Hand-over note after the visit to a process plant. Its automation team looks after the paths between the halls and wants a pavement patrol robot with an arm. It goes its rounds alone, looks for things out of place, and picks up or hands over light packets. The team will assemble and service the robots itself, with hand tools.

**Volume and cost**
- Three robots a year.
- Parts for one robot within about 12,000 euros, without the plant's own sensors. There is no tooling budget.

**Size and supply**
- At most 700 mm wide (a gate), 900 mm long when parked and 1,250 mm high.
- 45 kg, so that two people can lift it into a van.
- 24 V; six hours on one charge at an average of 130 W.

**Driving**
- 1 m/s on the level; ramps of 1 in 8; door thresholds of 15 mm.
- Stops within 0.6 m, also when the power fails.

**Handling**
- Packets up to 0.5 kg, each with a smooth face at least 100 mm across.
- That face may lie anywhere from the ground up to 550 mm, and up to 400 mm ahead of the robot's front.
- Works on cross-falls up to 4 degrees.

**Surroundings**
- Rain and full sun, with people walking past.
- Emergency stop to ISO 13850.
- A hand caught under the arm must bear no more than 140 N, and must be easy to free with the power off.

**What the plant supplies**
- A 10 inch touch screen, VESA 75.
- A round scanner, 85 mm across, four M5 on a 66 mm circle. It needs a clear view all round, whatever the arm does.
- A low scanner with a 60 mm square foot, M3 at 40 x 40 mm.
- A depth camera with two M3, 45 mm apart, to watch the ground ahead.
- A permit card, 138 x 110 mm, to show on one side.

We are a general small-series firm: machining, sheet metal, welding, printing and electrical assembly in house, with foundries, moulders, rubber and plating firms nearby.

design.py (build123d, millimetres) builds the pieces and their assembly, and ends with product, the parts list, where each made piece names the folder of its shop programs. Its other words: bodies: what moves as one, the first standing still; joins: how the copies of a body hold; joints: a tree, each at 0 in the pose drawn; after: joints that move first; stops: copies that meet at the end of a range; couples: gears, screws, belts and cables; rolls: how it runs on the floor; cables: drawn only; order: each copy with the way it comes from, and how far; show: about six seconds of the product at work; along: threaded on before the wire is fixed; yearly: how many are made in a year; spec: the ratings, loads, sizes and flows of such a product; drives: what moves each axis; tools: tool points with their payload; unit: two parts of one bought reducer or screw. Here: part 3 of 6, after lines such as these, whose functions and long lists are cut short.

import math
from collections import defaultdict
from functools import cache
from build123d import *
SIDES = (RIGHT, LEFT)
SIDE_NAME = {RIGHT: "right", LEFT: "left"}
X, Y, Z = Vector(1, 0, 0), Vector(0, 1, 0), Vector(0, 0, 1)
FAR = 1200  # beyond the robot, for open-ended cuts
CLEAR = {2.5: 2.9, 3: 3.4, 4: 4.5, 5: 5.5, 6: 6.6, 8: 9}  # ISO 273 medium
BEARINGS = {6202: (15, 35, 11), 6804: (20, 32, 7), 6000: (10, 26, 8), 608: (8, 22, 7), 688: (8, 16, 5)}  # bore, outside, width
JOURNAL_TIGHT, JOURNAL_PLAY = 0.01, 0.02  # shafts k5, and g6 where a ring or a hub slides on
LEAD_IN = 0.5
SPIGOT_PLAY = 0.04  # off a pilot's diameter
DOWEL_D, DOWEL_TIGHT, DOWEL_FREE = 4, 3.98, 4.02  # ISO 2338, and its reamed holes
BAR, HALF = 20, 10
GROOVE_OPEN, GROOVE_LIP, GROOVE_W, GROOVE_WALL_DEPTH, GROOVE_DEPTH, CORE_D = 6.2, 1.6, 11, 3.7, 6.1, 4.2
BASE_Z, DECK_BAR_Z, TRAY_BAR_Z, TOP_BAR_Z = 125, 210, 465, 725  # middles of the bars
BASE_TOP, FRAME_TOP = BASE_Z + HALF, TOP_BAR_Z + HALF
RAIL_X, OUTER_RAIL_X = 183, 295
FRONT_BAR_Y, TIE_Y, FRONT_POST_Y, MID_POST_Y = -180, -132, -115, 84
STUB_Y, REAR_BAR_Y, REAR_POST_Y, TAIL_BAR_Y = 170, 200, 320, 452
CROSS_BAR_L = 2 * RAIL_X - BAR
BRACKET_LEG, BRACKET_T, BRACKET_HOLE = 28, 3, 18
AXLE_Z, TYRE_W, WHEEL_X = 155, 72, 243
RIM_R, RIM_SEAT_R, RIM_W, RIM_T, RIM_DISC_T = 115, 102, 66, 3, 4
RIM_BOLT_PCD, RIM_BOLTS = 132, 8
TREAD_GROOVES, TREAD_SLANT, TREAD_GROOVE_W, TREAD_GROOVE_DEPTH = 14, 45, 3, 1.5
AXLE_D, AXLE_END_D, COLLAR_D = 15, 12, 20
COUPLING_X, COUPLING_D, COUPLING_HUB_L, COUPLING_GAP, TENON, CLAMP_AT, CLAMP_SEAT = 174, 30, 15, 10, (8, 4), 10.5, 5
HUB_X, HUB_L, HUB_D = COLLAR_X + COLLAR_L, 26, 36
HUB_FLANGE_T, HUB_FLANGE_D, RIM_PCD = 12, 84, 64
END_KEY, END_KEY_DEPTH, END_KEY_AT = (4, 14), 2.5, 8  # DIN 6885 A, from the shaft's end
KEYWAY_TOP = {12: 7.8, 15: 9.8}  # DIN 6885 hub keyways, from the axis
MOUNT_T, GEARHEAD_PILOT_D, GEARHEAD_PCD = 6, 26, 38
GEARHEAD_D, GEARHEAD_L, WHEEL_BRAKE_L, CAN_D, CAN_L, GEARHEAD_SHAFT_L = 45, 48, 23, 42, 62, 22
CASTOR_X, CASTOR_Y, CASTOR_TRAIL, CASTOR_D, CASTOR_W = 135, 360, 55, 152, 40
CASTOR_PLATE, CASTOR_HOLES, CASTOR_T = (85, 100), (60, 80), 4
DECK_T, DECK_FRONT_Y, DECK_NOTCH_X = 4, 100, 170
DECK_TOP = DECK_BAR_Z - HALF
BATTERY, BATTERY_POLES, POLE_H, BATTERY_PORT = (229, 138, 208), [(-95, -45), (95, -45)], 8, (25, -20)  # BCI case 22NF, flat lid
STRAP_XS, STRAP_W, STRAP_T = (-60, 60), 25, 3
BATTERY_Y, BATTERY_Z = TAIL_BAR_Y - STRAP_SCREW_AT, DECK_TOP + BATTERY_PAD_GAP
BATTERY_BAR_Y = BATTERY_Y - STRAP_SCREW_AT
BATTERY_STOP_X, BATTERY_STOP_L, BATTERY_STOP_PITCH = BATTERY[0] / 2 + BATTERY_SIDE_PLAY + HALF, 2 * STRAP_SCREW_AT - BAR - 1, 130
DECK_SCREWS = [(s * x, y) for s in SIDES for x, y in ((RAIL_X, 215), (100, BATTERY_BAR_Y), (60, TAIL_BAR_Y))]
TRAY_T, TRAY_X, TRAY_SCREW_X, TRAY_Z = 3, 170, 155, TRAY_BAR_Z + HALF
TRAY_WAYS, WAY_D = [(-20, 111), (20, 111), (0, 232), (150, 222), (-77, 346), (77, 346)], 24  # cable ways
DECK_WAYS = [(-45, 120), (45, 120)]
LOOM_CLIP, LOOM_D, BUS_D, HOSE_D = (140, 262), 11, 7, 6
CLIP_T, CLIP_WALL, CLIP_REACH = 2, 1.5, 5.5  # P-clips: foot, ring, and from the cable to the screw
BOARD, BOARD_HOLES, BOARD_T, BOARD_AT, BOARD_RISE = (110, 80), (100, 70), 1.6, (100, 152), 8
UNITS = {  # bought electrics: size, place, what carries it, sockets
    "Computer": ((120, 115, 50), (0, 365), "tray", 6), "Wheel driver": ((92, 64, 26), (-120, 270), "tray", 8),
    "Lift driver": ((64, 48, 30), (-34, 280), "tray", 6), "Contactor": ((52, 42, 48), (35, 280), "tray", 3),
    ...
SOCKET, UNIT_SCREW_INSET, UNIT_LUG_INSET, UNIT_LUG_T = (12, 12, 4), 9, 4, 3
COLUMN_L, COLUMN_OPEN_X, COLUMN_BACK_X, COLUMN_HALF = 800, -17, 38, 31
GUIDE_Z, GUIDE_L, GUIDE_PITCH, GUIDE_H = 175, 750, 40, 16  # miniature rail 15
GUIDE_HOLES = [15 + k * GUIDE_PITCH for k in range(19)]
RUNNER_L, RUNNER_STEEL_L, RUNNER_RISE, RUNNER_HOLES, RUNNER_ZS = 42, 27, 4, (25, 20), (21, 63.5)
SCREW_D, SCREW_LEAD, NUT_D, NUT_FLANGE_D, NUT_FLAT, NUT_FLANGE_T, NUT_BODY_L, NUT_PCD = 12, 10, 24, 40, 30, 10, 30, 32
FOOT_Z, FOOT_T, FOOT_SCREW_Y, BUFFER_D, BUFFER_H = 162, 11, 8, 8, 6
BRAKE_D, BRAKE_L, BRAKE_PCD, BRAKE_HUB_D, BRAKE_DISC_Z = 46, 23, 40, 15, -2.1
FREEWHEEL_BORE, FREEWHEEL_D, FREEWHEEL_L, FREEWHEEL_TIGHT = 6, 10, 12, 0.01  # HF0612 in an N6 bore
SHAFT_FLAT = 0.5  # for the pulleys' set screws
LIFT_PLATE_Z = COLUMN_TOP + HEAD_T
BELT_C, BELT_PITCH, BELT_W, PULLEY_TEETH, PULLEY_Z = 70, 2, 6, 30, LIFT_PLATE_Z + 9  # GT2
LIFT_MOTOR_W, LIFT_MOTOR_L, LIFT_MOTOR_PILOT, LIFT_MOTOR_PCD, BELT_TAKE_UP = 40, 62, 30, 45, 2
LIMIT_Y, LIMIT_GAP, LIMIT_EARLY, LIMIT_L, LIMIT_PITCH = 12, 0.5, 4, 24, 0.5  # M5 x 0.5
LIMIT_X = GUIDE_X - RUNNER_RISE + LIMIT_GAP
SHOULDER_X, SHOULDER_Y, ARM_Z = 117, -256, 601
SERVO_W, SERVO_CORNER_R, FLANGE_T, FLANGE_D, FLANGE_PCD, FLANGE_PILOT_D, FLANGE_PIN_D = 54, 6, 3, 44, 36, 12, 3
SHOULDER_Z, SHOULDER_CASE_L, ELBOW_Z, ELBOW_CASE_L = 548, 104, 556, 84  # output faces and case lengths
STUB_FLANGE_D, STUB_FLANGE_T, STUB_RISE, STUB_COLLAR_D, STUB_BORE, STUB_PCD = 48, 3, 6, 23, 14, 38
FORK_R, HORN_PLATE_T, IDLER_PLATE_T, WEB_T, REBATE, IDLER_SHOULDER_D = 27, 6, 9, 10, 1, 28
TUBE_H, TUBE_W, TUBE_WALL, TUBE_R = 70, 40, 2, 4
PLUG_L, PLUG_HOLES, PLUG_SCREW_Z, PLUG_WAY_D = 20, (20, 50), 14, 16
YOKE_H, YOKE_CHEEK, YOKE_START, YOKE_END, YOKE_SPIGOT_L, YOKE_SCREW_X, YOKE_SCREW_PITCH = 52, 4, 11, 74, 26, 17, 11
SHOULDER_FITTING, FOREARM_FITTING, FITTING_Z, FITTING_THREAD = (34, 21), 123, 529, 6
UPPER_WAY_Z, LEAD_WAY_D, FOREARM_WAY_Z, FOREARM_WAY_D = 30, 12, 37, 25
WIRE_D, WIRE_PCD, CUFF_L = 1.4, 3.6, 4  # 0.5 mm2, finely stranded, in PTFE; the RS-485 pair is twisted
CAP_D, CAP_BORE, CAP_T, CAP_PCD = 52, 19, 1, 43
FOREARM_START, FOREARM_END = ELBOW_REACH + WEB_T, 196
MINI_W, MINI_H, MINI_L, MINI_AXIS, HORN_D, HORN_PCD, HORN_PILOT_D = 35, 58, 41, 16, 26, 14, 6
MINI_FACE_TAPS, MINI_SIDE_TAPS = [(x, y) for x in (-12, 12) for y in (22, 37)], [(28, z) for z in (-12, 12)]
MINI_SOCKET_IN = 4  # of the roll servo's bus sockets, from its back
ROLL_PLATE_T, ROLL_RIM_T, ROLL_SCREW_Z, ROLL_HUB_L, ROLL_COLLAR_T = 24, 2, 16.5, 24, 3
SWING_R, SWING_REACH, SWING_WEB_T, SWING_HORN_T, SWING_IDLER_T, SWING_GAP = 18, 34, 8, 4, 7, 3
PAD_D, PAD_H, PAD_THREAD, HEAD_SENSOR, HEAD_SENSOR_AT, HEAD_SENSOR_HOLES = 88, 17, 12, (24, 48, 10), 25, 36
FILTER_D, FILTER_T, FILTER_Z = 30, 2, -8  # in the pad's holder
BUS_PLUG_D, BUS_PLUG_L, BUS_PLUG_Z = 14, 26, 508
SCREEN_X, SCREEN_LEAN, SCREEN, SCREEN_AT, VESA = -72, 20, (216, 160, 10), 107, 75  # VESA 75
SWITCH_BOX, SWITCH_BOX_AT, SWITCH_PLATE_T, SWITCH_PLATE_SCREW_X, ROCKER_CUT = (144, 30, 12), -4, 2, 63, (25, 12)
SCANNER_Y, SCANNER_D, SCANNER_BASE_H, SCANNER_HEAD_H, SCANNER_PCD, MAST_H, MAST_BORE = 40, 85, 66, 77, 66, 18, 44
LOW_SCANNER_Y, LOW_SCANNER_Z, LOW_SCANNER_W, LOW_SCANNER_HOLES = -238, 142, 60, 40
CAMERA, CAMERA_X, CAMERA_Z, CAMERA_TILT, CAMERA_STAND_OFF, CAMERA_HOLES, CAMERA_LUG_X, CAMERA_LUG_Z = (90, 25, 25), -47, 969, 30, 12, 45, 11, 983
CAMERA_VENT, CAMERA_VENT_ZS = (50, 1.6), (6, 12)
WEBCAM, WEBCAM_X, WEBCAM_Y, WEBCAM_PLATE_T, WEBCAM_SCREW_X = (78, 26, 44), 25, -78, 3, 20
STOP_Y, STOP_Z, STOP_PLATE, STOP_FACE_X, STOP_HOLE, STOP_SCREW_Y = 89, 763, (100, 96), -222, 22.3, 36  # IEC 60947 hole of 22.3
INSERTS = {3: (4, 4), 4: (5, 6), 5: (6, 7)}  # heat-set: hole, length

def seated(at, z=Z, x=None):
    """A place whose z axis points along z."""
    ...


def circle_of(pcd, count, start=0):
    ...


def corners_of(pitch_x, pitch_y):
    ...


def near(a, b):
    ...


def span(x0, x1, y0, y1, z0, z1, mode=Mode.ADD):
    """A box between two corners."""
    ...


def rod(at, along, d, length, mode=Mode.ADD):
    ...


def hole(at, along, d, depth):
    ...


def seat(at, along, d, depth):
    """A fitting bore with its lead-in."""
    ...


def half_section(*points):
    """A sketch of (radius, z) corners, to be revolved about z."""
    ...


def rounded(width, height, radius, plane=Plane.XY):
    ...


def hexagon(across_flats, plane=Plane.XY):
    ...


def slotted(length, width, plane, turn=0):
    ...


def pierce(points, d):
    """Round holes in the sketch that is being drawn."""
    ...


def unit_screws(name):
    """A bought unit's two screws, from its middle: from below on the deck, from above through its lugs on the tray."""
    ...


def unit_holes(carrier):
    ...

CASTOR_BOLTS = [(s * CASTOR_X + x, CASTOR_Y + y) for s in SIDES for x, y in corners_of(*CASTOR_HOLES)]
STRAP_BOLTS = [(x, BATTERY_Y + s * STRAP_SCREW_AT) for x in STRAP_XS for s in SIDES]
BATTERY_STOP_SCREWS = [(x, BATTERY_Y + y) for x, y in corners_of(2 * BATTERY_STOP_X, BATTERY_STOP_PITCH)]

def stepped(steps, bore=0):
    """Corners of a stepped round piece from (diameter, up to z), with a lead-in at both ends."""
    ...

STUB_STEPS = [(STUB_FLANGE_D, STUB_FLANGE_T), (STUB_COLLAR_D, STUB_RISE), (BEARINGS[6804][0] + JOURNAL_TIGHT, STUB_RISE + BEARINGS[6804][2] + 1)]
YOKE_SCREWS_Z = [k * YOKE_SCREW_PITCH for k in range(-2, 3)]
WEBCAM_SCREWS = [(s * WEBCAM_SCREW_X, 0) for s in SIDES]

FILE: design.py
def make_ring(bore, outside, width):
    with BuildPart() as ring:
        rod((0, 0, 0), Z, outside, width)
        hole((0, 0, 0), Z, bore, width)
    return ring.part


def make_insert(d):
    outside, length = INSERTS[d]
    with BuildPart() as insert:
        rod((0, 0, 0), -Z, outside, length)
        hole((0, 0, 0), -Z, d, length)
    return insert.part


def make_inner_ring(number):
    bore, outside, width = BEARINGS[number]
    return make_ring(bore, bore + 0.32 * (outside - bore), width)


def make_outer_ring(number):
    bore, outside, width = BEARINGS[number]
    return make_ring(bore + 0.32 * (outside - bore) + 0.5, outside, width)


def make_key(width, length):
    with BuildPart() as key:
        extrude(slotted(length, width, Plane.XY), amount=width)
    return key.part


def make_pin(d, length):
    with BuildPart() as pin:
        rod((0, 0, 0), Z, d, length)
        chamfer(pin.edges().filter_by(GeomType.CIRCLE), 0.1 * d)
    return pin.part


def make_standoff(length):
    with BuildPart() as standoff:
        extrude(hexagon(5.5), amount=length)
        hole((0, 0, 0), Z, 3, length)
    return standoff.part


def make_slot_nut(d):
    """The shoulders that bear on the slot's lips lie on z = 0; the slot runs along x."""
    with BuildPart() as nut:
        with BuildSketch(Plane.YZ):
            Polygon((-5, 0), (-5, -2.1), (-4, -3.1), (4, -3.1), (5, -2.1), (5, 0), (2.9, 0), (2.9, 1.3), (-2.9, 1.3), (-2.9, 0), align=None)
        extrude(amount=4.5, both=True)
        rod((3.6, 0, -3), -Z, 1.8, GROOVE_DEPTH - GROOVE_LIP - 3)
        hole((0, 0, 2), -Z, d, 6)
    return nut.part


def make_corner_bracket():
    """Its legs run along x and z."""
    with BuildPart() as bracket:
        with BuildSketch(Plane.XZ):
            Polygon((0, 0), (BRACKET_LEG, 0), (BRACKET_LEG, BRACKET_T), (BRACKET_T, BRACKET_LEG), (0, BRACKET_LEG), align=None)
        extrude(amount=HALF - 0.2, both=True)
        span(BRACKET_T, BRACKET_LEG, 2.4 - HALF, HALF - 2.4, BRACKET_T, BRACKET_LEG, Mode.SUBTRACT)
        hole((BRACKET_HOLE, 0, 0), Z, CLEAR[5], BRACKET_T)
        hole((0, 0, BRACKET_HOLE), X, CLEAR[5], BRACKET_T)
    return bracket.part


def thread_holes(taps):
    """A bought unit's tapped holes: (place, way in, thread, depth)."""
    for at, along, d, depth in taps:
        hole(at, along, d, depth)


# ======================================================================== bought: wheels and their drives

RIM_DISC_Z = HUB_X + HUB_FLANGE_T - WHEEL_X


def make_rim():
    edge, bead, inner, disc = RIM_W / 2, RIM_W / 2 - RIM_T, RIM_SEAT_R - RIM_T, RIM_DISC_Z
    barrel = [(RIM_SEAT_R - 12, 10), (inner, 16), (inner, edge - 4), (inner + 4, edge), (RIM_R - 4, edge), (RIM_R - 2, edge + 2), (RIM_R, edge + 1), (RIM_R, bead), (RIM_SEAT_R, bead), (RIM_SEAT_R, 14), (RIM_SEAT_R - 9, 8)]
    with BuildPart() as rim:
        revolve(half_section(*barrel, *[(r, -z) for r, z in reversed(barrel)]), Axis.Z)
        revolve(half_section((HUB_D / 2, disc), (48, disc), (62, disc + 8), (RIM_SEAT_R - 11, -2), (RIM_SEAT_R - 11, 2), (62, disc + 8 + RIM_DISC_T), (47, disc + RIM_DISC_T), (HUB_D / 2, disc + RIM_DISC_T)), Axis.Z)
        for x, y in circle_of(RIM_PCD, 4, 45):
            hole((x, y, disc), Z, CLEAR[8], RIM_DISC_T)
        for x, y in circle_of(RIM_BOLT_PCD, RIM_BOLTS):  # the bolts that join its halves, on bosses
            rod((x, y, disc + 1), Z, 20, 12)
            extrude(hexagon(11, Plane((x, y, disc - 4))), amount=22)
        outward = X.rotate(Axis.Z, 22.5)
        rod(outward * (inner + 1) + Z * 21, -outward, 7, 24)  # valve
    return rim.part


def tread_groove(side):
    """A slanted groove from beside the crown out over one shoulder."""
    floor, edge = AXLE_Z - TREAD_GROOVE_DEPTH, TYRE_W / 2
    with BuildPart(mode=Mode.PRIVATE) as groove:
        with BuildSketch(Plane.XZ):
            with BuildLine():
                ThreePointArc((floor - 21, -edge), (floor, 0), (floor - 21, edge))
                Polyline((floor - 21, edge), (AXLE_Z + 1, edge), (AXLE_Z + 1, -edge), (floor - 21, -edge))
            make_face()
        revolve(axis=Axis.Z)
        with Locations(Pos(-AXLE_Z, 0, side * 9) * Rot(side * TREAD_SLANT + 90 - side * 90, 0, 0)):
            Box(AXLE_Z, TREAD_GROOVE_W, TYRE_W, align=(Align.CENTER, Align.CENTER, Align.MIN), mode=Mode.INTERSECT)
    return groove.part


def make_tyre():
    bead, wall, ply = RIM_W / 2 - RIM_T, TYRE_W / 2, 5
    with BuildPart() as tyre:
        with BuildSketch(Plane.XZ):
            with BuildLine():
                for inset in (0, ply):
                    crown, shoulder = AXLE_Z - inset, (AXLE_Z - 17 - inset / 2, wall - 3 - inset)
                    ThreePointArc((shoulder[0], -shoulder[1]), (crown, 0), shoulder)
                    for side in SIDES:
                        ThreePointArc((shoulder[0], side * shoulder[1]), (RIM_R + 11, side * (wall - inset)), (RIM_R + 0.5, side * (bead - inset)))
                        Line((RIM_R + 0.5, side * (bead - inset)), (RIM_SEAT_R, side * (bead - inset)))
                for side in SIDES:
                    Line((RIM_SEAT_R, side * bead), (RIM_SEAT_R, side * (bead - ply)))
            make_face()
            with Locations(*[(AXLE_Z - 1, s * 9) for s in SIDES]):  # tread grooves
                Circle(2, mode=Mode.SUBTRACT)
        revolve(axis=Axis.Z)
        for side in SIDES:
            groove = tread_groove(side)
            with PolarLocations(0, TREAD_GROOVES, side * 90 / TREAD_GROOVES):
                add(groove, mode=Mode.SUBTRACT)
    return tyre.part


GEARHEAD_TAPS = [((x, y, 0), -Z, 4, 8) for x, y in circle_of(GEARHEAD_PCD, 4, 45)]
MOTOR_KEY_Z = GEARHEAD_SHAFT_L - END_KEY_AT


def make_wheel_gearhead():
    with BuildPart() as gearhead:
        rod((0, 0, 0), -Z, GEARHEAD_D, GEARHEAD_L)
        chamfer(gearhead.edges().filter_by(GeomType.CIRCLE), 1)
        rod((0, 0, 0), Z, GEARHEAD_PILOT_D - SPIGOT_PLAY, 3)
        hole((0, 0, 3), -Z, AXLE_END_D + 0.1, 20)
        thread_holes(GEARHEAD_TAPS)
    return gearhead.part


def make_wheel_brake():
    """Spring brake (14 long) and ring encoder (9) between the motor and its gearhead."""
    with BuildPart() as brake:
        rod((0, 0, -GEARHEAD_L), -Z, GEARHEAD_D + 1, WHEEL_BRAKE_L)
        chamfer(brake.edges().filter_by(GeomType.CIRCLE), 1)
        span(-8, 8, 0, GEARHEAD_D / 2 + 5, -GEARHEAD_L - 3, 3 - GEARHEAD_L - WHEEL_BRAKE_L)  # socket
        rod((0, 0, -GEARHEAD_L - 7), X + Y / 2, 5, GEARHEAD_D / 2 + 16)  # hand release, reached through the bay
    return brake.part


CAN_END = -GEARHEAD_L - WHEEL_BRAKE_L - CAN_L


def make_wheel_motor():
    with BuildPart() as motor:
        rod((0, 0, CAN_END), Z, CAN_D, CAN_L)
        fillet(motor.edges().group_by(Axis.Z)[0], 3)
        rod((0, 0, CAN_END + 16), Z, CAN_D + 2, 40)  # flux ring
        rod((0, 0, CAN_END), -Z, 16, 5)
        rod((0, 0, CAN_END), -Z, 5, 11)
        with Locations((0, 0, CAN_END + 9)), PolarLocations(CAN_D / 2, 4, 45):  # cooling slots
            Box(5, 13, 5, mode=Mode.SUBTRACT)
        for side in SIDES:
            span(side * 14, side * 15, -3, 3, CAN_END, CAN_END - 8)  # terminals
    return motor.part


def make_gearhead_shaft():
    with BuildPart() as shaft:
        rod((0, 0, -17), Z, AXLE_END_D, 17 + GEARHEAD_SHAFT_L)
        extrude(slotted(END_KEY[1], END_KEY[0], Plane((AXLE_END_D / 2 - END_KEY_DEPTH, 0, MOTOR_KEY_Z), Z, X)), amount=END_KEY[0])  # sold with its key
    return shaft.part


CLAMP_SLIT = 1.2
CLAMP_TAP = ((-CLAMP_AT, -CLAMP_SLIT / 2, COUPLING_HUB_L / 2), -Y, 4, 9)


def make_coupling_hub():
    """Its tenon stands on top, along y."""
    with BuildPart() as hub:
        rod((0, 0, 0), Z, COUPLING_D, COUPLING_HUB_L + TENON[1])
        for side in SIDES:
            span(side * TENON[0] / 2, side * FAR, -FAR, FAR, COUPLING_HUB_L, FAR, Mode.SUBTRACT)
        seat((0, 0, 0), Z, AXLE_END_D, FAR)
        span(0, KEYWAY_TOP[AXLE_END_D], -END_KEY[0] / 2, END_KEY[0] / 2, 0, FAR, Mode.SUBTRACT)
        span(-FAR, 0, -CLAMP_SLIT / 2, CLAMP_SLIT / 2, 0, FAR, Mode.SUBTRACT)
        hole((-CLAMP_AT, 0, COUPLING_HUB_L / 2), Y, CLEAR[4], CLAMP_SEAT)
        hole((-CLAMP_AT, CLAMP_SEAT, COUPLING_HUB_L / 2), Y, 7.4, COUPLING_D)
        thread_holes([CLAMP_TAP])
    return hub.part


def make_coupling_disc():
    """It lies between the hubs' faces, the lower of which is z = 0."""
    slot, play = TENON[0] / 2 + 0.02, 0.1
    with BuildPart() as disc:
        rod((0, 0, play), Z, COUPLING_D, COUPLING_GAP - 2 * play)
        span(-FAR, FAR, -slot, slot, 0, TENON[1] + play, Mode.SUBTRACT)
        span(-slot, slot, -FAR, FAR, COUPLING_GAP - TENON[1] - play, FAR, Mode.SUBTRACT)
    return disc.part


CASTOR_H = DECK_TOP - DECK_T
CASTOR_AXLE, CASTOR_CROWN, CASTOR_HUB = Vector(0, CASTOR_TRAIL, CASTOR_D / 2 - CASTOR_H), -CASTOR_T - 15, 52


def make_castor_plate():
    with BuildPart() as plate:
        with BuildSketch():
            RectangleRounded(*CASTOR_PLATE, 9)
            pierce(corners_of(*CASTOR_HOLES), CLEAR[8])
        extrude(amount=-CASTOR_T)
        revolve(half_section((0, -CASTOR_T), (28, -CASTOR_T), (33, -11), (7, -11), (7, CASTOR_CROWN - 3.2), (10, CASTOR_CROWN - 3.2), (8, CASTOR_CROWN - 7), (0, CASTOR_CROWN - 7)), Axis.Z)  # upper race and king pin
    return plate.part


def make_castor_fork():
    with BuildPart() as fork:
        with BuildSketch(Plane.YZ):
            with Locations((CASTOR_AXLE.Y, CASTOR_AXLE.Z)):
                Circle(15)
            Polygon((-34, CASTOR_CROWN), (-34, CASTOR_CROWN - 20), (CASTOR_AXLE.Y - 11, CASTOR_AXLE.Z - 10), (CASTOR_AXLE.Y + 14, CASTOR_AXLE.Z + 4), (34, CASTOR_CROWN), align=None)
        extrude(amount=CASTOR_HUB / 2 + 3, both=True)
        span(-CASTOR_HUB / 2, CASTOR_HUB / 2, -FAR, FAR, CASTOR_CROWN - 3, -FAR, Mode.SUBTRACT)
        revolve(half_section((0, CASTOR_CROWN), (35, CASTOR_CROWN), (33, -11.2), (0, -11.2)), Axis.Z)  # lower race
        hole((0, 0, 0), -Z, 14.2, 40)
        rod(CASTOR_AXLE - X * (CASTOR_HUB / 2 + 12), X, 12, CASTOR_HUB + 24)
        for side in SIDES:
            extrude(hexagon(19, Plane(CASTOR_AXLE + X * side * (CASTOR_HUB / 2 + 3), z_dir=side * X)), amount=8)
    return fork.part


def make_castor_disc():
    half = [(6.1, CASTOR_HUB / 2 - 0.2), (14, CASTOR_HUB / 2 - 0.2), (16, 9), (30, 4), (50, 4), (56, 16), (61, 18), (61, 16)]
    with BuildPart() as disc:
        revolve(half_section(*half, (58, 15), (58, -15), *[(r, -z) for r, z in reversed(half)]), Axis.Z)
    return disc.part


def make_castor_tyre():
    half = [(58, 15), (61, 16), (61.5, CASTOR_W / 2), (CASTOR_D / 2, CASTOR_W / 2)]
    with BuildPart() as tyre:
        revolve(half_section(*half, *[(r, -z) for r, z in reversed(half)]), Axis.Z)
        fillet([e for e in tyre.edges().filter_by(GeomType.CIRCLE) if near(e.radius, CASTOR_D / 2)], 12)
    return tyre.part


# ======================================================================== bought: lift

def make_guide_rail():
    """Its underside is x = 0, and it rises toward -x."""
    with BuildPart() as rail:
        span(-10, 0, -7.5, 7.5, 0, GUIDE_L)
        for side in SIDES:
            span(-8, -5.5, side * 6.3, side * 7.5, 0, GUIDE_L, Mode.SUBTRACT)
        with Locations(*[seated((-10, 0, z), -X) for z in GUIDE_HOLES]):
            CounterBoreHole(1.75, 3, 4.5, 10)
    return rail.part


RUNNER_TAPS = [((-GUIDE_H, y, z), X, 3, 4) for y, z in corners_of(*RUNNER_HOLES)]

def make_guide_runner():
    with BuildPart() as runner:
        span(-GUIDE_H, -RUNNER_RISE, -16, 16, -RUNNER_STEEL_L / 2, RUNNER_STEEL_L / 2)
        span(0.4 - GUIDE_H, -RUNNER_RISE, -15.6, 15.6, -RUNNER_L / 2, RUNNER_L / 2)  # end caps with wipers
        span(-10.1, 0, -7.55, 7.55, -RUNNER_L, RUNNER_L, Mode.SUBTRACT)
        for side in SIDES:
            span(-7.95, -5.55, side * 6.35, side * 7.6, -RUNNER_L / 2, RUNNER_L / 2)
        thread_holes(RUNNER_TAPS)
    return runner.part


SCREW_END, SCREW_FOOT, SCREW_SHOULDER = FOOT_Z - BRAKE_L + 4, FOOT_Z + FOOT_T, LIFT_PLATE_Z - 2 * BEARINGS[6000][2]
SCREW_STEPS = [(FREEWHEEL_BORE, SCREW_END, FOOT_Z + 2), (8, FOOT_Z + 2, SCREW_FOOT + 1), (SCREW_D, SCREW_FOOT + 1, SCREW_SHOULDER), (10, SCREW_SHOULDER, PULLEY_Z - 1), (8, PULLEY_Z - 1, PULLEY_Z + 16)]


def make_ball_screw():
    with BuildPart() as screw:
        for d, low, high in SCREW_STEPS:
            rod((0, 0, low), Z, d, high - low)
        chamfer(screw.edges().group_by(Axis.Z)[0], LEAD_IN)  # the ground journal enters the freewheel
        span(4 - SHAFT_FLAT, 5, -5, 5, PULLEY_Z, FAR, Mode.SUBTRACT)  # flat for the pulley
    return screw.part


def make_ball_nut():
    """The flange seats on z = 0."""
    with BuildPart() as nut:
        with BuildSketch():
            Circle(NUT_FLANGE_D / 2)
            Rectangle(NUT_FLAT, NUT_FLANGE_D + 1, mode=Mode.INTERSECT)
            pierce(circle_of(NUT_PCD, 4, 45), CLEAR[4])
        extrude(amount=NUT_FLANGE_T)
        rod((0, 0, 0), -Z, NUT_D - SPIGOT_PLAY, NUT_BODY_L)
        hole((0, 0, NUT_FLANGE_T), -Z, SCREW_D, NUT_FLANGE_T + NUT_BODY_L)
    return nut.part


def make_lock_nut():
    with BuildPart() as nut:
        rod((0, 0, 0), Z, 14.5, 1.5)  # bears on the inner ring only
        extrude(hexagon(14, Plane.XY.offset(1.5)), amount=6)
        hole((0, 0, 0), Z, 10, 7.5)
    return nut.part


def make_lift_brake():
    """Flange, armature and coil; it hangs under z = 0."""
    bore, edge = BRAKE_HUB_D / 2 + 0.5, BRAKE_D / 2
    with BuildPart() as brake:
        revolve(half_section((6, 0), (edge, 0), (edge, -2), (edge - 0.6, -2), (edge - 0.6, -9), (edge, -9), (edge, -BRAKE_L), (bore, -BRAKE_L), (bore, -6.2), (17, -6.2), (17, -2), (6, -2)), Axis.Z)
        for x, y in circle_of(BRAKE_PCD, 3):
            hole((x, y, 0), -Z, 3.2, BRAKE_L)
    return brake.part


def make_lift_brake_disc():
    with BuildPart() as disc:
        rod((0, 0, BRAKE_DISC_Z), -Z, 33, 4)
        rod((0, 0, BRAKE_DISC_Z), -Z, BRAKE_HUB_D, FREEWHEEL_L)
        seat((0, 0, BRAKE_DISC_Z - FREEWHEEL_L), Z, FREEWHEEL_D - FREEWHEEL_TIGHT, FREEWHEEL_L)
    return disc.part


def make_buffer():
    with BuildPart() as buffer:
        rod((0, 0, 0), Z, BUFFER_D, BUFFER_H)
        fillet(buffer.edges().group_by(Axis.Z)[-1], 1)
        rod((0, 0, 0), -Z, 3, 5)
    return buffer.part


def make_limit_switch():
    """Its sensing face is z = 0."""
    with BuildPart() as switch:
        rod((0, 0, 0), Z, 5, LIMIT_L)
        extrude(hexagon(7, Plane.XY.offset(COLUMN_BACK_X - LIMIT_X)), amount=2.5)  # its lock nut keeps the gap
    return switch.part


LIFT_MOTOR_TAPS = [((x, y, 0), -Z, 3, 7) for x, y in circle_of(LIFT_MOTOR_PCD, 4, 45)]


def make_lift_motor():
    with BuildPart() as motor:
        extrude(rounded(LIFT_MOTOR_W, LIFT_MOTOR_W, 4), amount=-LIFT_MOTOR_L)
        rod((0, 0, -LIFT_MOTOR_L), -Z, LIFT_MOTOR_W - 3, 22)  # encoder
        span(-8, 8, 0, LIFT_MOTOR_W / 2 + 8, 16 - LIFT_MOTOR_L, 2 - LIFT_MOTOR_L)  # socket
        rod((0, 0, 0), Z, LIFT_MOTOR_PILOT, 2.5)
        hole((0, 0, 2.5), -Z, 8.1, 22.5)
        thread_holes(LIFT_MOTOR_TAPS)
    return motor.part


def make_lift_motor_shaft():
    with BuildPart() as shaft:
        rod((0, 0, -20), Z, 8, 45)
        span(4 - SHAFT_FLAT, 5, -5, 5, PULLEY_Z - LIFT_PLATE_Z, FAR, Mode.SUBTRACT)
    return shaft.part


PULLEY_R, PULLEY_HUB_L, PULLEY_L = PULLEY_TEETH * BELT_PITCH / (2 * math.pi), 7, 16
BELT_LAND, BELT_BACK, BELT_TOOTH = 0.25, 0.4, 0.7  # from the pitch line; the tooth from the land


def make_pulley():
    root = PULLEY_R - BELT_LAND - BELT_TOOTH
    with BuildPart() as pulley:
        revolve(half_section((4, 0), (8, 0), (8, PULLEY_HUB_L), (11, PULLEY_HUB_L), (11, PULLEY_HUB_L + 1), (root, PULLEY_HUB_L + 1), (root, PULLEY_L - 1), (11, PULLEY_L - 1), (11, PULLEY_L), (4, PULLEY_L)), Axis.Z)
        hole((0, 0, PULLEY_HUB_L / 2), X, 4, 8)
    return pulley.part


def make_belt():
    with BuildPart() as belt:
        with BuildSketch(Plane((0, BELT_C / 2, 0))):
            SlotCenterToCenter(BELT_C, 2 * (PULLEY_R + BELT_BACK), rotation=90)
            SlotCenterToCenter(BELT_C, 2 * (PULLEY_R - BELT_LAND - BELT_TOOTH), rotation=90, mode=Mode.SUBTRACT)
        extrude(amount=BELT_W / 2, both=True)
    return belt.part


# ======================================================================== bought: arm

def servo_taps(case_l):
    return [((x, y, FLANGE_T + case_l), -Z, 3, 7) for x, y in circle_of(STUB_PCD, 4, 45)]


SHOULDER_TAPS = servo_taps(SHOULDER_CASE_L) + [((SERVO_W / 2, y, ARM_Z - SHOULDER_Z + z), -X, 4, 11) for y, z in corners_of(*PLUG_HOLES)]
ELBOW_TAPS = servo_taps(ELBOW_CASE_L) + [((YOKE_SCREW_X, s * SERVO_W / 2, ARM_Z - ELBOW_Z + z), -s * Y, 3, 5) for s in SIDES for z in YOKE_SCREWS_Z]
FLANGE_TAPS = [((x, y, 0), Z, 3, 7) for x, y in circle_of(FLANGE_PCD, 6, 30)]


def make_joint_servo(case_l, taps, socket_z):
    """Motor, gears, absolute encoder and driver in one case; the output face is z = 0."""
    with BuildPart() as case:
        extrude(rounded(SERVO_W, SERVO_W, SERVO_CORNER_R, Plane.XY.offset(FLANGE_T)), amount=case_l)
        for z in (FLANGE_T + 14, FLANGE_T + case_l - 8):  # joints of the case
            with BuildSketch(Plane.XY.offset(z)):
                Rectangle(SERVO_W + 2, SERVO_W + 2)
                RectangleRounded(SERVO_W - 1, SERVO_W - 1, SERVO_CORNER_R, mode=Mode.SUBTRACT)
            extrude(amount=0.8, mode=Mode.SUBTRACT)
        hole((0, 0, FLANGE_T), Z, FLANGE_D + 0.1, 8.1)
        hole((0, 0, FLANGE_T + case_l), -Z, STUB_BORE, 4)  # bus sockets
        hole((SERVO_W / 2, 0, socket_z), -X, 9, 4)
        thread_holes(taps)
    return case.part


def make_servo_flange():
    with BuildPart() as flange:
        rod((0, 0, 0), Z, FLANGE_D, FLANGE_T + 8)
        rod((0, 0, 0), -Z, FLANGE_PILOT_D - SPIGOT_PLAY, 3)
        rod((FLANGE_PCD / 2, 0, 0), -Z, FLANGE_PIN_D - SPIGOT_PLAY, 4)
        thread_holes(FLANGE_TAPS)
    return flange.part


ROLL_TAPS = [((x, y, 0), -Z, 3, 7) for x, y in MINI_FACE_TAPS]
SWING_TAPS = [((s * MINI_W / 2, y, z - MINI_L / 2), -s * X, 3, 6) for s in SIDES for y, z in MINI_SIDE_TAPS]
HORN_TAPS = [((x, y, FLANGE_T), -Z, 2.5, 7) for x, y in circle_of(HORN_PCD, 4, 45)]


def make_wrist_servo(taps, idler):
    """Its front face is z = 0, and its long side runs along y."""
    with BuildPart() as case:
        extrude(rounded(MINI_W, MINI_H, 4, Plane((0, MINI_H / 2 - MINI_AXIS, 0))), amount=-MINI_L)
        chamfer(case.edges().group_by(Axis.Z)[0], 1)
        hole((0, 0, 0), -Z, HORN_D + 0.1, 5.1)
        if not idler:
            span(-10, 10, MINI_H - MINI_AXIS - 4, MINI_H, MINI_SOCKET_IN - 3 - MINI_L, MINI_SOCKET_IN + 3 - MINI_L, Mode.SUBTRACT)  # bus sockets, on top
        else:
            span(-10, 10, 24, 32, -MINI_L, 4 - MINI_L, Mode.SUBTRACT)  # bus sockets
            rod((0, 0, -MINI_L), -Z, 10, SWING_GAP)
            rod((0, 0, -MINI_L), -Z, BEARINGS[688][0] - JOURNAL_PLAY, SWING_GAP + BEARINGS[688][2])
        thread_holes(taps)
    return case.part


def make_servo_horn():
    with BuildPart() as horn:
        rod((0, 0, -5), Z, HORN_D, FLANGE_T + 5)
        rod((0, 0, FLANGE_T), Z, HORN_PILOT_D - SPIGOT_PLAY, 2)
        thread_holes(HORN_TAPS)
    return horn.part


def make_pad_holder():
    """A plate with the filter's seat, and a push-in port in its spigot; it hangs under z = 0."""
    edge, seat_r, floor = PAD_D / 2 - 4, FILTER_D / 2, FILTER_Z + FILTER_T
    with BuildPart() as holder:
        revolve(half_section((2, 24), (5, 24), (5, 14), (PAD_THREAD / 2, 14), (PAD_THREAD / 2, 0), (12, 0), (12, -2.5), (edge, -2.5), (edge, -5), (seat_r + 3, -5), (seat_r + 3, FILTER_Z),
                             (seat_r, FILTER_Z), (seat_r, floor), (seat_r - 2, floor), (seat_r - 2, floor + 2), (2, floor + 2)), Axis.Z)
    return holder.part


def make_suction_pad():
    """A rubber bellows on the holder's rim; it gives 6, and follows uneven ground."""
    edge = PAD_D / 2
    with BuildPart() as pad:
        revolve(half_section((edge - 4, -2.5), (edge - 2, -2.5), (edge, -4.5), (edge, -10.5), (edge - 8, -14), (edge - 5, 0.8 - PAD_H), (edge - 5, -PAD_H), (edge - 6.5, -PAD_H),
                             (edge - 11, -13.5), (edge - 2, -9.5), (edge - 2, -7), (edge - 8, -7), (edge - 8, -5), (edge - 4, -5)), Axis.Z)
    return pad.part


def make_pad_filter():
    with BuildPart() as disc:
        rod((0, 0, 0), Z, FILTER_D + 0.04, FILTER_T)
    return disc.part


PAD_HOSE_D, SENSOR_PORTS = 4, {"pad": -16, "pump": 0, "bus": 16}
HEAD_SENSOR_TAPS = [((0, s * HEAD_SENSOR_HOLES / 2, 0), Z, 3, 5) for s in SIDES]


def make_vacuum_sensor():
    width, length, high = HEAD_SENSOR
    with BuildPart() as sensor:
        extrude(rounded(width, length, 2), amount=high - 3)
        for y, d in zip(SENSOR_PORTS.values(), (PAD_HOSE_D, HOSE_D, 4)):
            rod((0, y, high - 3), Z, d + 4, 7)
            hole((0, y, high + 4), -Z, d, 6)
        thread_holes(HEAD_SENSOR_TAPS)
    return sensor.part


FITTING_STUD, FITTING_BARB, FITTING_PORT, COUPLER_L = 6, 15, 18, 30
PUSH_IN_D, PUSH_IN_DEPTH = 11.5, 13.5  # a port for 6 mm hose, with room for its collet and seal
PORT_FLOOR = FITTING_PORT - PUSH_IN_DEPTH


def bulkhead(length):
    """A fitting's body under z = 0, its stud, and the barb that takes the hose on the far side."""
    rod((0, 0, 0), Z, FITTING_THREAD, FITTING_STUD)
    rod((0, 0, 0), Z, 4, FITTING_BARB)
    extrude(hexagon(10), amount=-5)
    rod((0, 0, 0), -Z, 10, length)


def push_in_port(at, way):
    """A push-in port with its release collar."""
    mouth = at + way * FITTING_PORT
    rod(at, way, PUSH_IN_D, FITTING_PORT - 2.5)
    rod(mouth, -way, HOSE_D + 2, 2.5)
    rod(mouth, -way, PUSH_IN_D - 1, 1)
    hole(mouth, -way, HOSE_D, PUSH_IN_DEPTH)
    hole(mouth, -way, 3, FITTING_PORT + 1.5)


def make_hose_elbow(drop):
    """Its push-in port faces +x."""
    with BuildPart() as elbow:
        bulkhead(drop)
        rod((0, 0, 7 - drop), -Z, PUSH_IN_D + 0.5, 14)
        fillet(elbow.edges().group_by(Axis.Z)[0], 1)
        push_in_port(-Z * drop, X)
        hole((0, 0, FITTING_BARB), -Z, 2.5, FITTING_BARB + drop + 2)
    return elbow.part


def make_hose_connector():
    """Straight: its hexagon seats on z = 0, and its port faces down."""
    with BuildPart() as connector:
        rod((0, 0, 0), Z, FITTING_THREAD, FITTING_STUD)
        extrude(hexagon(12), amount=-7)
        push_in_port(Vector(), -Z)
        hole((0, 0, 0), Z, 3, FITTING_STUD)
    return connector.part


def make_long_hose_elbow(drop):
    """Its stem plugs into a push-in port and turns there; the stem's end is z = 0, and its own port faces -x."""
    with BuildPart() as elbow:
        rod((0, 0, 0), -Z, HOSE_D, drop)
        chamfer(elbow.edges().group_by(Axis.Z)[-1], LEAD_IN)
        rod((0, 0, 14 - drop), -Z, PUSH_IN_D + 0.5, 21)
        fillet([e for e in elbow.edges().filter_by(GeomType.CIRCLE) if e.radius > PUSH_IN_D / 2], 1)
        push_in_port(-Z * drop, -X)
        hole((0, 0, 0), -Z, 4, drop + 2)
    return elbow.part


def make_hose_coupler():
    with BuildPart() as coupler:
        bulkhead(COUPLER_L)
        chamfer(coupler.edges().group_by(Axis.Z)[0], 1)
        hole((0, 0, -COUPLER_L), Z, HOSE_D, 8)
        hole((0, 0, FITTING_BARB), -Z, 2.5, FITTING_BARB + COUPLER_L)
    return coupler.part


# ======================================================================== bought: sensors, controls and electrics

SCANNER_TAPS = [((x, y, 0), Z, 5, 11) for x, y in circle_of(SCANNER_PCD, 4, 45)]


def make_roof_scanner_base():
    with BuildPart() as base:
        rod((0, 0, 0), Z, SCANNER_D, SCANNER_BASE_H - 1.5)
        chamfer(base.edges().filter_by(GeomType.CIRCLE), 0.8)
        rod((0, 0, 0), Z, 40, SCANNER_BASE_H + 15)
        hole((0, 0, 0), Z, 16, 6)  # socket
        thread_holes(SCANNER_TAPS)
    return base.part


def make_roof_scanner_head():
    edge, top = SCANNER_D / 2, SCANNER_HEAD_H
    with BuildPart() as head:
        revolve(half_section((20.05, 0), (edge, 0), (edge, top - 6), (edge - 2, top - 3.5), (edge - 14, top - 1), (0, top), (0, 15.1), (20.05, 15.1)), Axis.Z)
        for side in SIDES:  # lens windows
            extrude(rounded(20, 46, 8, Plane((side * 12, edge - 8, top / 2), X, Y)), amount=10, mode=Mode.SUBTRACT)
    return head.part


LOW_SCANNER_TAPS = [((x, y, 0), Z, 3, 6) for x, y in corners_of(LOW_SCANNER_HOLES, LOW_SCANNER_HOLES)]


def make_low_scanner():
    with BuildPart() as scanner:
        extrude(rounded(LOW_SCANNER_W, LOW_SCANNER_W, 4), amount=35)
        chamfer(scanner.edges().group_by(Axis.Z)[-1], 2)
        revolve(half_section((0, 35), (23, 35), (20, 63), (0, 63)), Axis.Z)  # window
        with BuildSketch(Plane.XY.offset(63)) as cap:
            Rectangle(50, 50)
            chamfer(cap.vertices(), 10)
        extrude(amount=18)
        chamfer(scanner.edges().group_by(Axis.Z)[-1], 2)
        thread_holes(LOW_SCANNER_TAPS)
    return scanner.part


CAMERA_TAPS = [((s * CAMERA_HOLES / 2, 0, 0), Z, 3, 4) for s in SIDES]


def make_depth_camera():
    width, height, depth = CAMERA
    with BuildPart() as camera:
        extrude(slotted(width, height, Plane.XY), amount=depth)
        fillet(camera.edges().group_by(Axis.Z)[0], 2)
        extrude(slotted(width - 3, height - 3, Plane.XY.offset(depth)), amount=-1.5, mode=Mode.SUBTRACT)
        for z in CAMERA_VENT_ZS:
            extrude(slotted(*CAMERA_VENT, Plane((0, height / 2, z), X, Y)), amount=-1, mode=Mode.SUBTRACT)
        thread_holes(CAMERA_TAPS)
    return camera.part


def make_camera_glass():
    width, height, depth = CAMERA
    with BuildPart() as glass:
        extrude(slotted(width - 3, height - 3, Plane.XY.offset(depth)), amount=-1.5)
        for x in (-32, -17, 12, 32):
            hole((x, 0, depth), -Z, 8, 0.6)
    return glass.part


WEBCAM_TAPS = [((x, y, 0), -Z, 4, 6) for x, y in WEBCAM_SCREWS]


WEBCAM_FACE = Plane((0, -WEBCAM[1] / 2, -WEBCAM[2] / 2), X, -Y)


def make_bay_camera():
    """It hangs under z = 0 and looks along -y."""
    width, depth, height = WEBCAM
    with BuildPart() as camera:
        extrude(rounded(width, height, 8, WEBCAM_FACE), amount=-depth)
        extrude(rounded(width - 10, height - 10, 5, WEBCAM_FACE), amount=-1.5, mode=Mode.SUBTRACT)
        thread_holes(WEBCAM_TAPS)
    return camera.part


def make_bay_camera_front():
    with BuildPart() as front:
        extrude(rounded(WEBCAM[0] - 20, WEBCAM[2] - 16, 3, WEBCAM_FACE), amount=-1.5)
        hole(WEBCAM_FACE.origin, Y, 12, 1)
    return front.part


SCREEN_TAPS = [((x, y, 0), Z, 4, 8) for x, y in corners_of(VESA, VESA)]
GLASS, GLASS_ROOM, GLASS_AT = (SCREEN[0] - 10, SCREEN[1] - 18), 1.2, Plane((0, 4, SCREEN[2]))


def make_screen():
    with BuildPart() as screen:
        extrude(rounded(*SCREEN[:2], 4), amount=SCREEN[2])
        extrude(rounded(*(size + 2 * GLASS_ROOM for size in GLASS), 2, GLASS_AT), amount=-1, mode=Mode.SUBTRACT)
        thread_holes(SCREEN_TAPS)
    return screen.part


def make_screen_glass():
    with BuildPart() as glass:
        extrude(rounded(*GLASS, 1, GLASS_AT), amount=-1)
    return glass.part


def make_mode_switch():
    width, height = ROCKER_CUT
    with BuildPart() as switch:
        extrude(rounded(width + 4, height + 3, 1), amount=2)
        with BuildSketch(Plane.XZ):
            Polygon((2 - width / 2, 2), (width / 2 - 2, 2), (width / 2 - 2, 6), (0, 3), (2 - width / 2, 2.6), align=None)
        extrude(amount=height / 2 - 1, both=True)
        span(0.1 - width / 2, width / 2 - 0.1, 0.1 - height / 2, height / 2 - 0.1, 0, -15)
        with BuildSketch(Plane.XZ):  # barbs
            for side in SIDES:
                Polygon((side * (width / 2 - 0.2), -SWITCH_PLATE_T), (side * (width / 2 + 0.4), -SWITCH_PLATE_T), (side * (width / 2 - 0.2), -8), align=None)
        extrude(amount=2, both=True)
    return switch.part


LEGEND_T, PANEL_THREAD = 1.5, 22


def panel_body(collar_h, depth):
    """Collar, threaded barrel and terminals of a 22 mm panel unit; the panel's front is z = 0."""
    rod((0, 0, 0), Z, 30, collar_h)
    rod((0, 0, 0), -Z, PANEL_THREAD, 16)
    span(-7, 7, -7, 7, -16, -depth)


def make_stop_body():
    with BuildPart() as body:
        panel_body(6, 42)
        hole((0, 0, 6), -Z, 16.2, 12)
    return body.part


def make_stop_head():
    with BuildPart() as head:
        rod((0, 0, 11), Z, 40, 13)
        fillet(head.edges().group_by(Axis.Z)[-1], 6)
        with Locations((0, 0, 15)), PolarLocations(21, 10):  # finger grooves
            Cylinder(2.5, 20, mode=Mode.SUBTRACT)
        rod((0, 0, 0), Z, 16, 11)
    return head.part


def make_stop_legend():
    with BuildPart() as legend:
        with BuildSketch():
            RectangleRounded(60, 56, 12)
            pierce([(0, 0)], STOP_HOLE)
        extrude(amount=LEGEND_T)
    return legend.part


def make_main_switch():
    with BuildPart() as switch:
        panel_body(9, 44)
        span(-3, 3, -14, 14, 9, 24)
    return switch.part


def make_reset_switch():
    with BuildPart() as switch:
        panel_body(6, 40)
        hole((0, 0, 6), -Z, 24, 3)
        rod((0, 0, 3), Z, 23, 2.5)  # the button lies in its collar
    return switch.part


def make_charging_socket():
    """Its contacts are sleeves, sunk in the insulator."""
    with BuildPart() as socket:
        panel_body(4, 30)
        rod((0, 0, 4), Z, 20, 6)
        for x, y in circle_of(8, 3, 90):
            hole((x, y, 10), -Z, 2.6, 14)
    return socket.part


def make_socket_cap():
    with BuildPart() as cap:
        rod((0, 0, 0), Z, 25, 8)
        fillet(cap.edges().group_by(Axis.Z)[-1], 1.5)
        hole((0, 0, 0), Z, 19.6, 6)
    return cap.part


def make_bus_plug():
    with BuildPart() as coupling:
        revolve(half_section(*stepped([(BUS_PLUG_D, BUS_PLUG_L - 6), (BUS_PLUG_D - 3, BUS_PLUG_L)], BUS_D)), Axis.Z)
    return coupling.part


def make_battery():
    width, depth, height = BATTERY
    with BuildPart() as battery:
        extrude(rounded(width, depth, 6), amount=height)
        fillet(battery.edges().group_by(Axis.Z)[-1], 3)
        for x, y in BATTERY_POLES:
            rod((x, y, height), Z, 16, POLE_H)
        hole((*BATTERY_PORT, height), -Z, 12, 4)  # charging port
    return battery.part


def unit_taps(name):
    return [((x, y, 0), Z, 4, 7) for x, y in unit_screws(name)]


def unit_sockets(name):
    """The floors of a unit's sockets, in its top: one row across the middle, or two along the edges with an odd one between them."""
    (width, depth, height), _, _, count = UNITS[name]
    rows, pitch = ([0], 14) if count < 4 else ([9 - depth / 2, depth / 2 - 9], (width - 4) / (count // 2))
    each = count // len(rows)
    return [((k - (each - 1) / 2) * pitch, y, height - SOCKET[2]) for y in rows for k in range(each)] + [(0, 0, height - SOCKET[2])] * (count % len(rows))


def make_unit(name, fins=0, barrel=0):
    """A cased electrical unit: a box, with cooling fins or without, or a round body on a foot."""
    width, depth, height = UNITS[name][0]
    with BuildPart() as unit:
        extrude(rounded(width, depth, 3), amount=10 if barrel else height)
        if barrel:
            rod((0, 0, 10), Z, barrel, height - 10)
        if fins:
            with Locations((0, 0, height)), GridLocations((width - 12) / fins, 0, fins, 1):
                Box((width - 12) / fins / 2, depth - 36, height / 2, mode=Mode.SUBTRACT)
        with Locations(*unit_sockets(name)):
            Box(*SOCKET, align=(Align.CENTER, Align.CENTER, Align.MIN), mode=Mode.SUBTRACT)
        if UNITS[name][2] == "deck":
            thread_holes(unit_taps(name))
        else:
            for x, y in unit_screws(name):
                span(x - 5, x + 5, y - 5, y + 5, UNIT_LUG_T, height, Mode.SUBTRACT)
                hole((x, y, 0), Z, CLEAR[3], UNIT_LUG_T)
    return unit.part


def make_grommet(d, grip):
    """For a hole of d in a sheet that lies on z = 0."""
    with BuildPart() as grommet:
        revolve(half_section((d / 2 - 2, -1.5), (d / 2 + 0.5, -1.5), (d / 2 + 1.2, 0), (d / 2, 0), (d / 2, grip), (d / 2 + 2, grip), (d / 2 + 1.5, grip + 1.5), (d / 2 - 2, grip + 1.5)), Axis.Z)
    return grommet.part


WIRES = circle_of(WIRE_PCD, 4, 45)
ROLL_Z = FOREARM_END - ROLL_PLATE_T
ROLL_SOCKET_AT, ROLL_SOCKET_ASIDE = ROLL_Z - MINI_L + MINI_SOCKET_IN, 3.5
STUB_SUNK = STUB_RISE + IDLER_PLATE_T - STUB_STEPS[-1][1]  # its end, under the idler plate's top


def make_forearm_grommet():
    """A closed grommet, pierced for the hose, the wrist's lead and each core, on which it seals; x runs along the forearm."""
    middle = FOREARM_START + FOREARM_WAY_Z
    with BuildPart() as grommet:
        add(make_grommet(FOREARM_WAY_D, TUBE_WALL))
        with BuildSketch(Plane.XY.offset(-1.5)):
            Circle(FOREARM_WAY_D / 2 - 1)
            pierce([(FOREARM_FITTING - middle, 0)], HOSE_D)
            pierce([(ROLL_SOCKET_AT - middle, ROLL_SOCKET_ASIDE)], 5)
            pierce([(ROLL_SOCKET_AT - middle + x, y - ROLL_SOCKET_ASIDE) for x, y in WIRES], WIRE_D)
        extrude(amount=TUBE_WALL + 3)
    return grommet.part


def make_cable_bush(d):
    """A rubber stopper with a hole for each core. The bore squeezes it by 10%, so that it seals and grips them; its collar lies on z = 0."""
    free, collar, brim = d / 2 + 0.8, CAP_BORE / 2 - 0.5, STUB_SUNK + CAP_T + 0.5
    with BuildPart() as bush:
        revolve(half_section((0, -10), (d / 2 - 0.5, -10), (free, -8), (free, 0), (collar, 0), (collar, brim), (collar + 4, brim), (collar + 4, brim + 1), (WIRE_PCD, brim + 2.5), (0, brim + 2.5)), Axis.Z)
        for x, y in WIRES:
            hole((x, y, -10), Z, WIRE_D, 20)
    return bush.part


def clip_eye(d):
    return Vector(-d / 2 - CLIP_REACH, 0, d / 2 + CLIP_WALL)


def make_clip(d):
    """A P-clip that lies on z = 0, with its screw hole at the origin."""
    with BuildPart() as clip:
        rod(clip_eye(d) - Y * 6, Y, d + 2 * CLIP_WALL, 12)
        span(clip_eye(d).X, 4.5, -6, 6, 0, CLIP_T)
        hole(clip_eye(d) - Y * 6, Y, d, 12)
        hole((0, 0, 0), Z, CLEAR[4], CLIP_T)
    return clip.part


def make_bar_clip():
    """A spring clip that grips a bar along x from the front."""
    with BuildPart() as clip:
        span(-6, 6, -HALF - 1.5, 6, -HALF - 1.5, HALF + 1.5)
        span(-6, 6, -HALF, 6, -HALF, HALF, Mode.SUBTRACT)
        span(-12, 8, -HALF - 1.5, -HALF, HALF - 5, HALF + 1.5)
    return clip.part


# ======================================================================== where each copy goes, and in what order

PLACES, BODIES, JOINS, SLOTTED, ORDER = defaultdict(list), defaultdict(list), [], [], []
SCREW_KINDS = {"Socket": "ISO4762", "Button": "ISO7380", "Bright button": "ISO7380"}
SCREWS_USED = {}


def listed(vector):
    return [round(v, 3) + 0 for v in Vector(vector)]


def join(first, second, how):
    JOINS.append([first, second, how])


class Bench:
    """The steps that build one group. Places and ways are given in the bench's own frame."""

    def __init__(self, name, frame=Location(), body="frame", steps=None):
        self.name, self.frame, self.body, self.steps = name, frame, body, [] if steps is None else steps

    def seen_from(self, frame):
        """The same steps, with places in another frame."""
        return Bench(self.name, frame, self.body, self.steps)

    def point(self, at):
        return (self.frame * Pos(Vector(at))).position

    def way(self, along):
        return self.point(along) - self.frame.position

    def place(self, name, at=Location(), body=None):
        PLACES[name].append(self.frame * at)
        copy = f"{name}-{len(PLACES[name])}"
        BODIES[body or self.body].append(copy)
        return copy

    def step(self, copies, way=None, travel=0):
        """way: where they come from, or a list of straight moves from their places outward."""
        if isinstance(way, list):
            self.steps.append({"put": copies, "path": [listed(self.way(move)) for move in way]})
        else:
            self.steps.append({"put": copies} | ({"from": listed(self.way(way)), "travel": travel} if way else {}))
        return copies

    def put(self, name, at=Location(), way=None, travel=0, body=None):
        return self.step([self.place(name, at, body)], way, travel)[0]

    def several(self, name, places, way, travel=0):
        return self.step([self.place(name, at) for at in places], way, travel)

    def unit(self, parts, way=None, travel=0):
        """The parts of one bought unit: (name, place, body)."""
        return self.step([self.place(*part) for part in parts], way, travel)

    def take(self, group, way=None, travel=0):
        ORDER.append({"group": group.name, "steps": group.steps})
        self.step(["@" + group.name], way, travel)

    def bar(self, name, at, length, way=None, travel=0):
        """A profile, into whose slots the nuts are slid before it is fitted."""
        group = Bench("", self.frame, self.body)
        copy = group.put(name, at)
        group.name = copy.lower() + " with its nuts"
        SLOTTED.append((self.frame * at, length, group.step([], (at * Pos(Z)).position - at.position, length + BAR)))
        self.take(group, way, travel)
        return copy

    def screws(self, kind, d, length, seats, out, grip=None, body=None, then=None):
        """Screws whose heads bear on the seats. With a grip they go into slot nuts, that far under the seats; then: their way on out of the frame."""
        name = f"{kind} screw M{d}x{length}"
        SCREWS_USED[name] = {"bought": f"{SCREW_KINDS[kind]} M{d}x{length}"} | ({"finish": "zinc steel"} if kind == "Bright button" else {})
        for at in seats if grip else ():
            slot_nut(d, self.point(Vector(at) - out * (grip + GROOVE_LIP)), self.way(out))
        return self.step([self.place(name, seated(at, out), body) for at in seats], [out * (length + 14), then] if then else out, length + 10)

    def bearing(self, number, at, way, inner, outer):
        """Returns its inner and its outer ring; inner and outer are their bodies."""
        return self.unit([(f"Bearing {number} inner ring", at, inner), (f"Bearing {number} outer ring", at, outer)], way, 60)


def slot_nut(d, at, out):
    for bar, length, nuts in SLOTTED:
        x, y, z = (bar.inverse() * Pos(at)).position
        if max(abs(x), abs(y)) < HALF and 0 < z < length:
            nuts.append(robot.place(f"Slot nut M{d}", seated(at, out, Plane(bar).z_dir)))


def raised(points, z):
    return [(x, y, z) for x, y in points]


def across(y, z, length=CROSS_BAR_L):
    return seated((-length / 2, y, z), X, Y)


def end_bolts(bench, middles, out, length=25):
    """Sunk in a bar whose middle lies at each point, and screwed into the end of the next."""
    bench.screws("Socket", 5, length, [Vector(at) + out * (HALF - GROOVE_DEPTH - 0.4) for at in middles], out)


def tie_posts(y, heights):
    for side in SIDES:
        end_bolts(robot, [(side * RAIL_X, y, z) for z in heights], side * X)


def corner_bracket(at, first, second, clear):
    """Its legs run along first and second; clear is its way out of the frame."""
    robot.put("Corner bracket", seated(at, second, first), [clear])
    for along, out in ((first, second), (second, first)):
        robot.screws("Button", 5, 8, [Vector(at) + along * BRACKET_HOLE + out * BRACKET_T], out, BRACKET_T, then=clear)


def grommets(bench, name, places, sheet, out=Z):
    for grommet in bench.several(name, [seated(at, out) for at in places], out, 20):
        join(grommet, sheet, "snap")


def inserts(bench, d, places, housing, out=Z):
    for insert in bench.several(f"Insert M{d}", [seated(at, out) for at in places], out, 20):
        join(insert, housing, "press")  # knurled, and melted in


def dowels(bench, length, ends, out, holder):
    """Pressed in until their outer ends lie at the points."""
    for dowel in bench.several(f"Dowel {DOWEL_D}x{length}", [seated(Vector(at) - out * length, out) for at in ends], out, 20):
        join(dowel, holder, "press")


def sheet_clip(bench, name, at, thickness, turn=0):
    """A P-clip, bolted through a sheet. Returns its place."""
    place = Pos(at) * Rot(0, 0, turn)
    bench.put(name, place, Z, 20)
    bench.screws("Button", 4, 12, [Vector(at) + Z * CLIP_T], Z)
    bench.put("Lock nut M4", seated(Vector(at) - Z * thickness, -Z), -Z, 20)
    return bench.frame * place


# Every screw that goes into metal without a lock nut is set with medium threadlocker.
robot = Bench("robot", steps=ORDER)

# ---- Base
INNER_RAIL_L, WIDE_BAR_L = REAR_BAR_Y - FRONT_BAR_Y - BAR, 2 * OUTER_RAIL_X - BAR
robot.bar("Front bar", across(FRONT_BAR_Y, BASE_Z, WIDE_BAR_L), WIDE_BAR_L)
for side in SIDES:
    robot.bar("Inner rail", seated((side * RAIL_X, FRONT_BAR_Y + HALF, BASE_Z), Y, X), INNER_RAIL_L, Z, 60)
robot.put("Rear bar", across(REAR_BAR_Y, BASE_Z, WIDE_BAR_L), Y, 60)
robot.put("Cross bar", across(TIE_Y, BASE_Z), Z, 60)
end_bolts(robot, [(s * RAIL_X, FRONT_BAR_Y, BASE_Z) for s in SIDES], -Y)
end_bolts(robot, [(s * RAIL_X, REAR_BAR_Y, BASE_Z) for s in SIDES], Y)
tie_posts(TIE_Y, [BASE_Z])

# ---- Rear frame, deck, castors and battery
for side in SIDES:
    robot.bar("Middle post", Pos(side * RAIL_X, MID_POST_Y, BASE_TOP) * Rot(0, 0, 90 - side * 90), FRAME_TOP - BASE_TOP, Z, 250)
robot.several("Stub post", [Pos(s * RAIL_X, STUB_Y, BASE_TOP) for s in SIDES], Z, 620)
end_bolts(robot, [(s * RAIL_X, y, BASE_Z) for s in SIDES for y in (MID_POST_Y, STUB_Y)], -Z)
for side in SIDES:
    rear = Bench(f"{SIDE_NAME[side]} deck rail with its post")
    rear.bar("Deck rail", seated((side * RAIL_X, MID_POST_Y + HALF, DECK_BAR_Z), Y, X), TAIL_BAR_Y - MID_POST_Y)
    rear.bar("Rear post", Pos(side * RAIL_X, REAR_POST_Y, DECK_BAR_Z + HALF) * Rot(0, 0, 90 - side * 90), FRAME_TOP - DECK_BAR_Z - HALF, Z, 40)
    end_bolts(rear, [(side * RAIL_X, REAR_POST_Y, DECK_BAR_Z)], -Z)
    robot.take(rear, Y, 140)
end_bolts(robot, [(s * RAIL_X, STUB_Y, DECK_BAR_Z) for s in SIDES], Z)
for side in SIDES:
    corner_bracket((side * RAIL_X, MID_POST_Y + HALF, DECK_BAR_Z + HALF), Y, Z, side * X * 150)
for y, z in ((MID_POST_Y, DECK_BAR_Z), (BATTERY_BAR_Y, DECK_BAR_Z), (TAIL_BAR_Y, DECK_BAR_Z), (MID_POST_Y, TRAY_BAR_Z), (REAR_POST_Y, TRAY_BAR_Z)):
    robot.bar("Cross bar", across(y, z), CROSS_BAR_L, Z, FRAME_TOP + BAR - z)
    tie_posts(y, [z])
for side in SIDES:
    corner_bracket((side * (RAIL_X - HALF), MID_POST_Y, DECK_BAR_Z - HALF), -side * X, -Z, -Y * 300)
robot.put("Battery deck", Pos(0, 0, CASTOR_H), Y, 350)
robot.screws("Button", 5, 8, raised(DECK_SCREWS, CASTOR_H), -Z, DECK_T)
for side in SIDES:
    robot.bar("Battery stop", seated((side * BATTERY_STOP_X, BATTERY_Y - BATTERY_STOP_L / 2, DECK_BAR_Z), Y, X), BATTERY_STOP_L, [Z * (BAR + 5), Y * 200])
robot.screws("Button", 5, 8, raised(BATTERY_STOP_SCREWS, CASTOR_H), -Z, DECK_T)
grommets(robot, "Deck grommet", raised(DECK_WAYS, CASTOR_H), "Battery deck-1")

for side in SIDES:
    name, top = f"{SIDE_NAME[side]} castor", Pos(side * CASTOR_X, CASTOR_Y, CASTOR_H)
    axle = top * seated(CASTOR_AXLE, X)
    robot.unit([("Castor plate", top), ("Castor fork", top, name), ("Castor disc", axle, name + " wheel"), ("Castor tyre", axle, name + " wheel")], -Z, 220)
for side in SIDES:
    bolts = [(x, y) for x, y in CASTOR_BOLTS if side * (y - CASTOR_Y) > 0]
    robot.several("Lock nut M8", [seated((x, y, CASTOR_H - CASTOR_T), -Z) for x, y in bolts], [side * Y * 100, -Z * 200])
robot.screws("Button", 8, 20, raised(CASTOR_BOLTS, DECK_TOP), Z, then=(Y + Z) * 200)

# The pack is charged in place. At the end of its life it comes out to the rear, once the service cover and both skirts are off.
join(robot.put("Battery pad", Pos(0, BATTERY_Y, DECK_TOP), [Z * (BAR + 5), Y * 200]), "Battery deck-1", "glue")
battery = Bench("battery in its straps", Pos(0, BATTERY_Y, 0))
battery.put("Battery", Pos(0, 0, BATTERY_Z))
battery.several("Battery strap", [Pos(x, 0, DECK_TOP + BAR) * Rot(0, 0, 90) for x in STRAP_XS], Z, 200)
robot.take(battery, [Z * BAR, Y * 220])
robot.screws("Button", 4, 8, raised(STRAP_BOLTS, DECK_TOP + BAR + STRAP_T), Z, STRAP_T)


def fit_units(bench, carrier, top):
    for name, (_, (x, y), on, _) in UNITS.items():
        if on == carrier:
            bench.put(name, Pos(x, y, top), Z, 600)


fit_units(robot, "deck", DECK_TOP)
robot.screws("Button", 4, 10, raised(unit_holes("deck"), CASTOR_H), -Z)

# ---- Electronics tray, panels and upper frame
TRAY_TOP = TRAY_Z + TRAY_T
BOARD_Z = TRAY_TOP + BOARD_RISE
tray = Bench("tray with its electronics")
grommets(tray, "Grommet", raised(TRAY_WAYS, TRAY_Z), tray.put("Electronics tray", Pos(0, 0, TRAY_Z)))
fit_units(tray, "tray", TRAY_TOP)
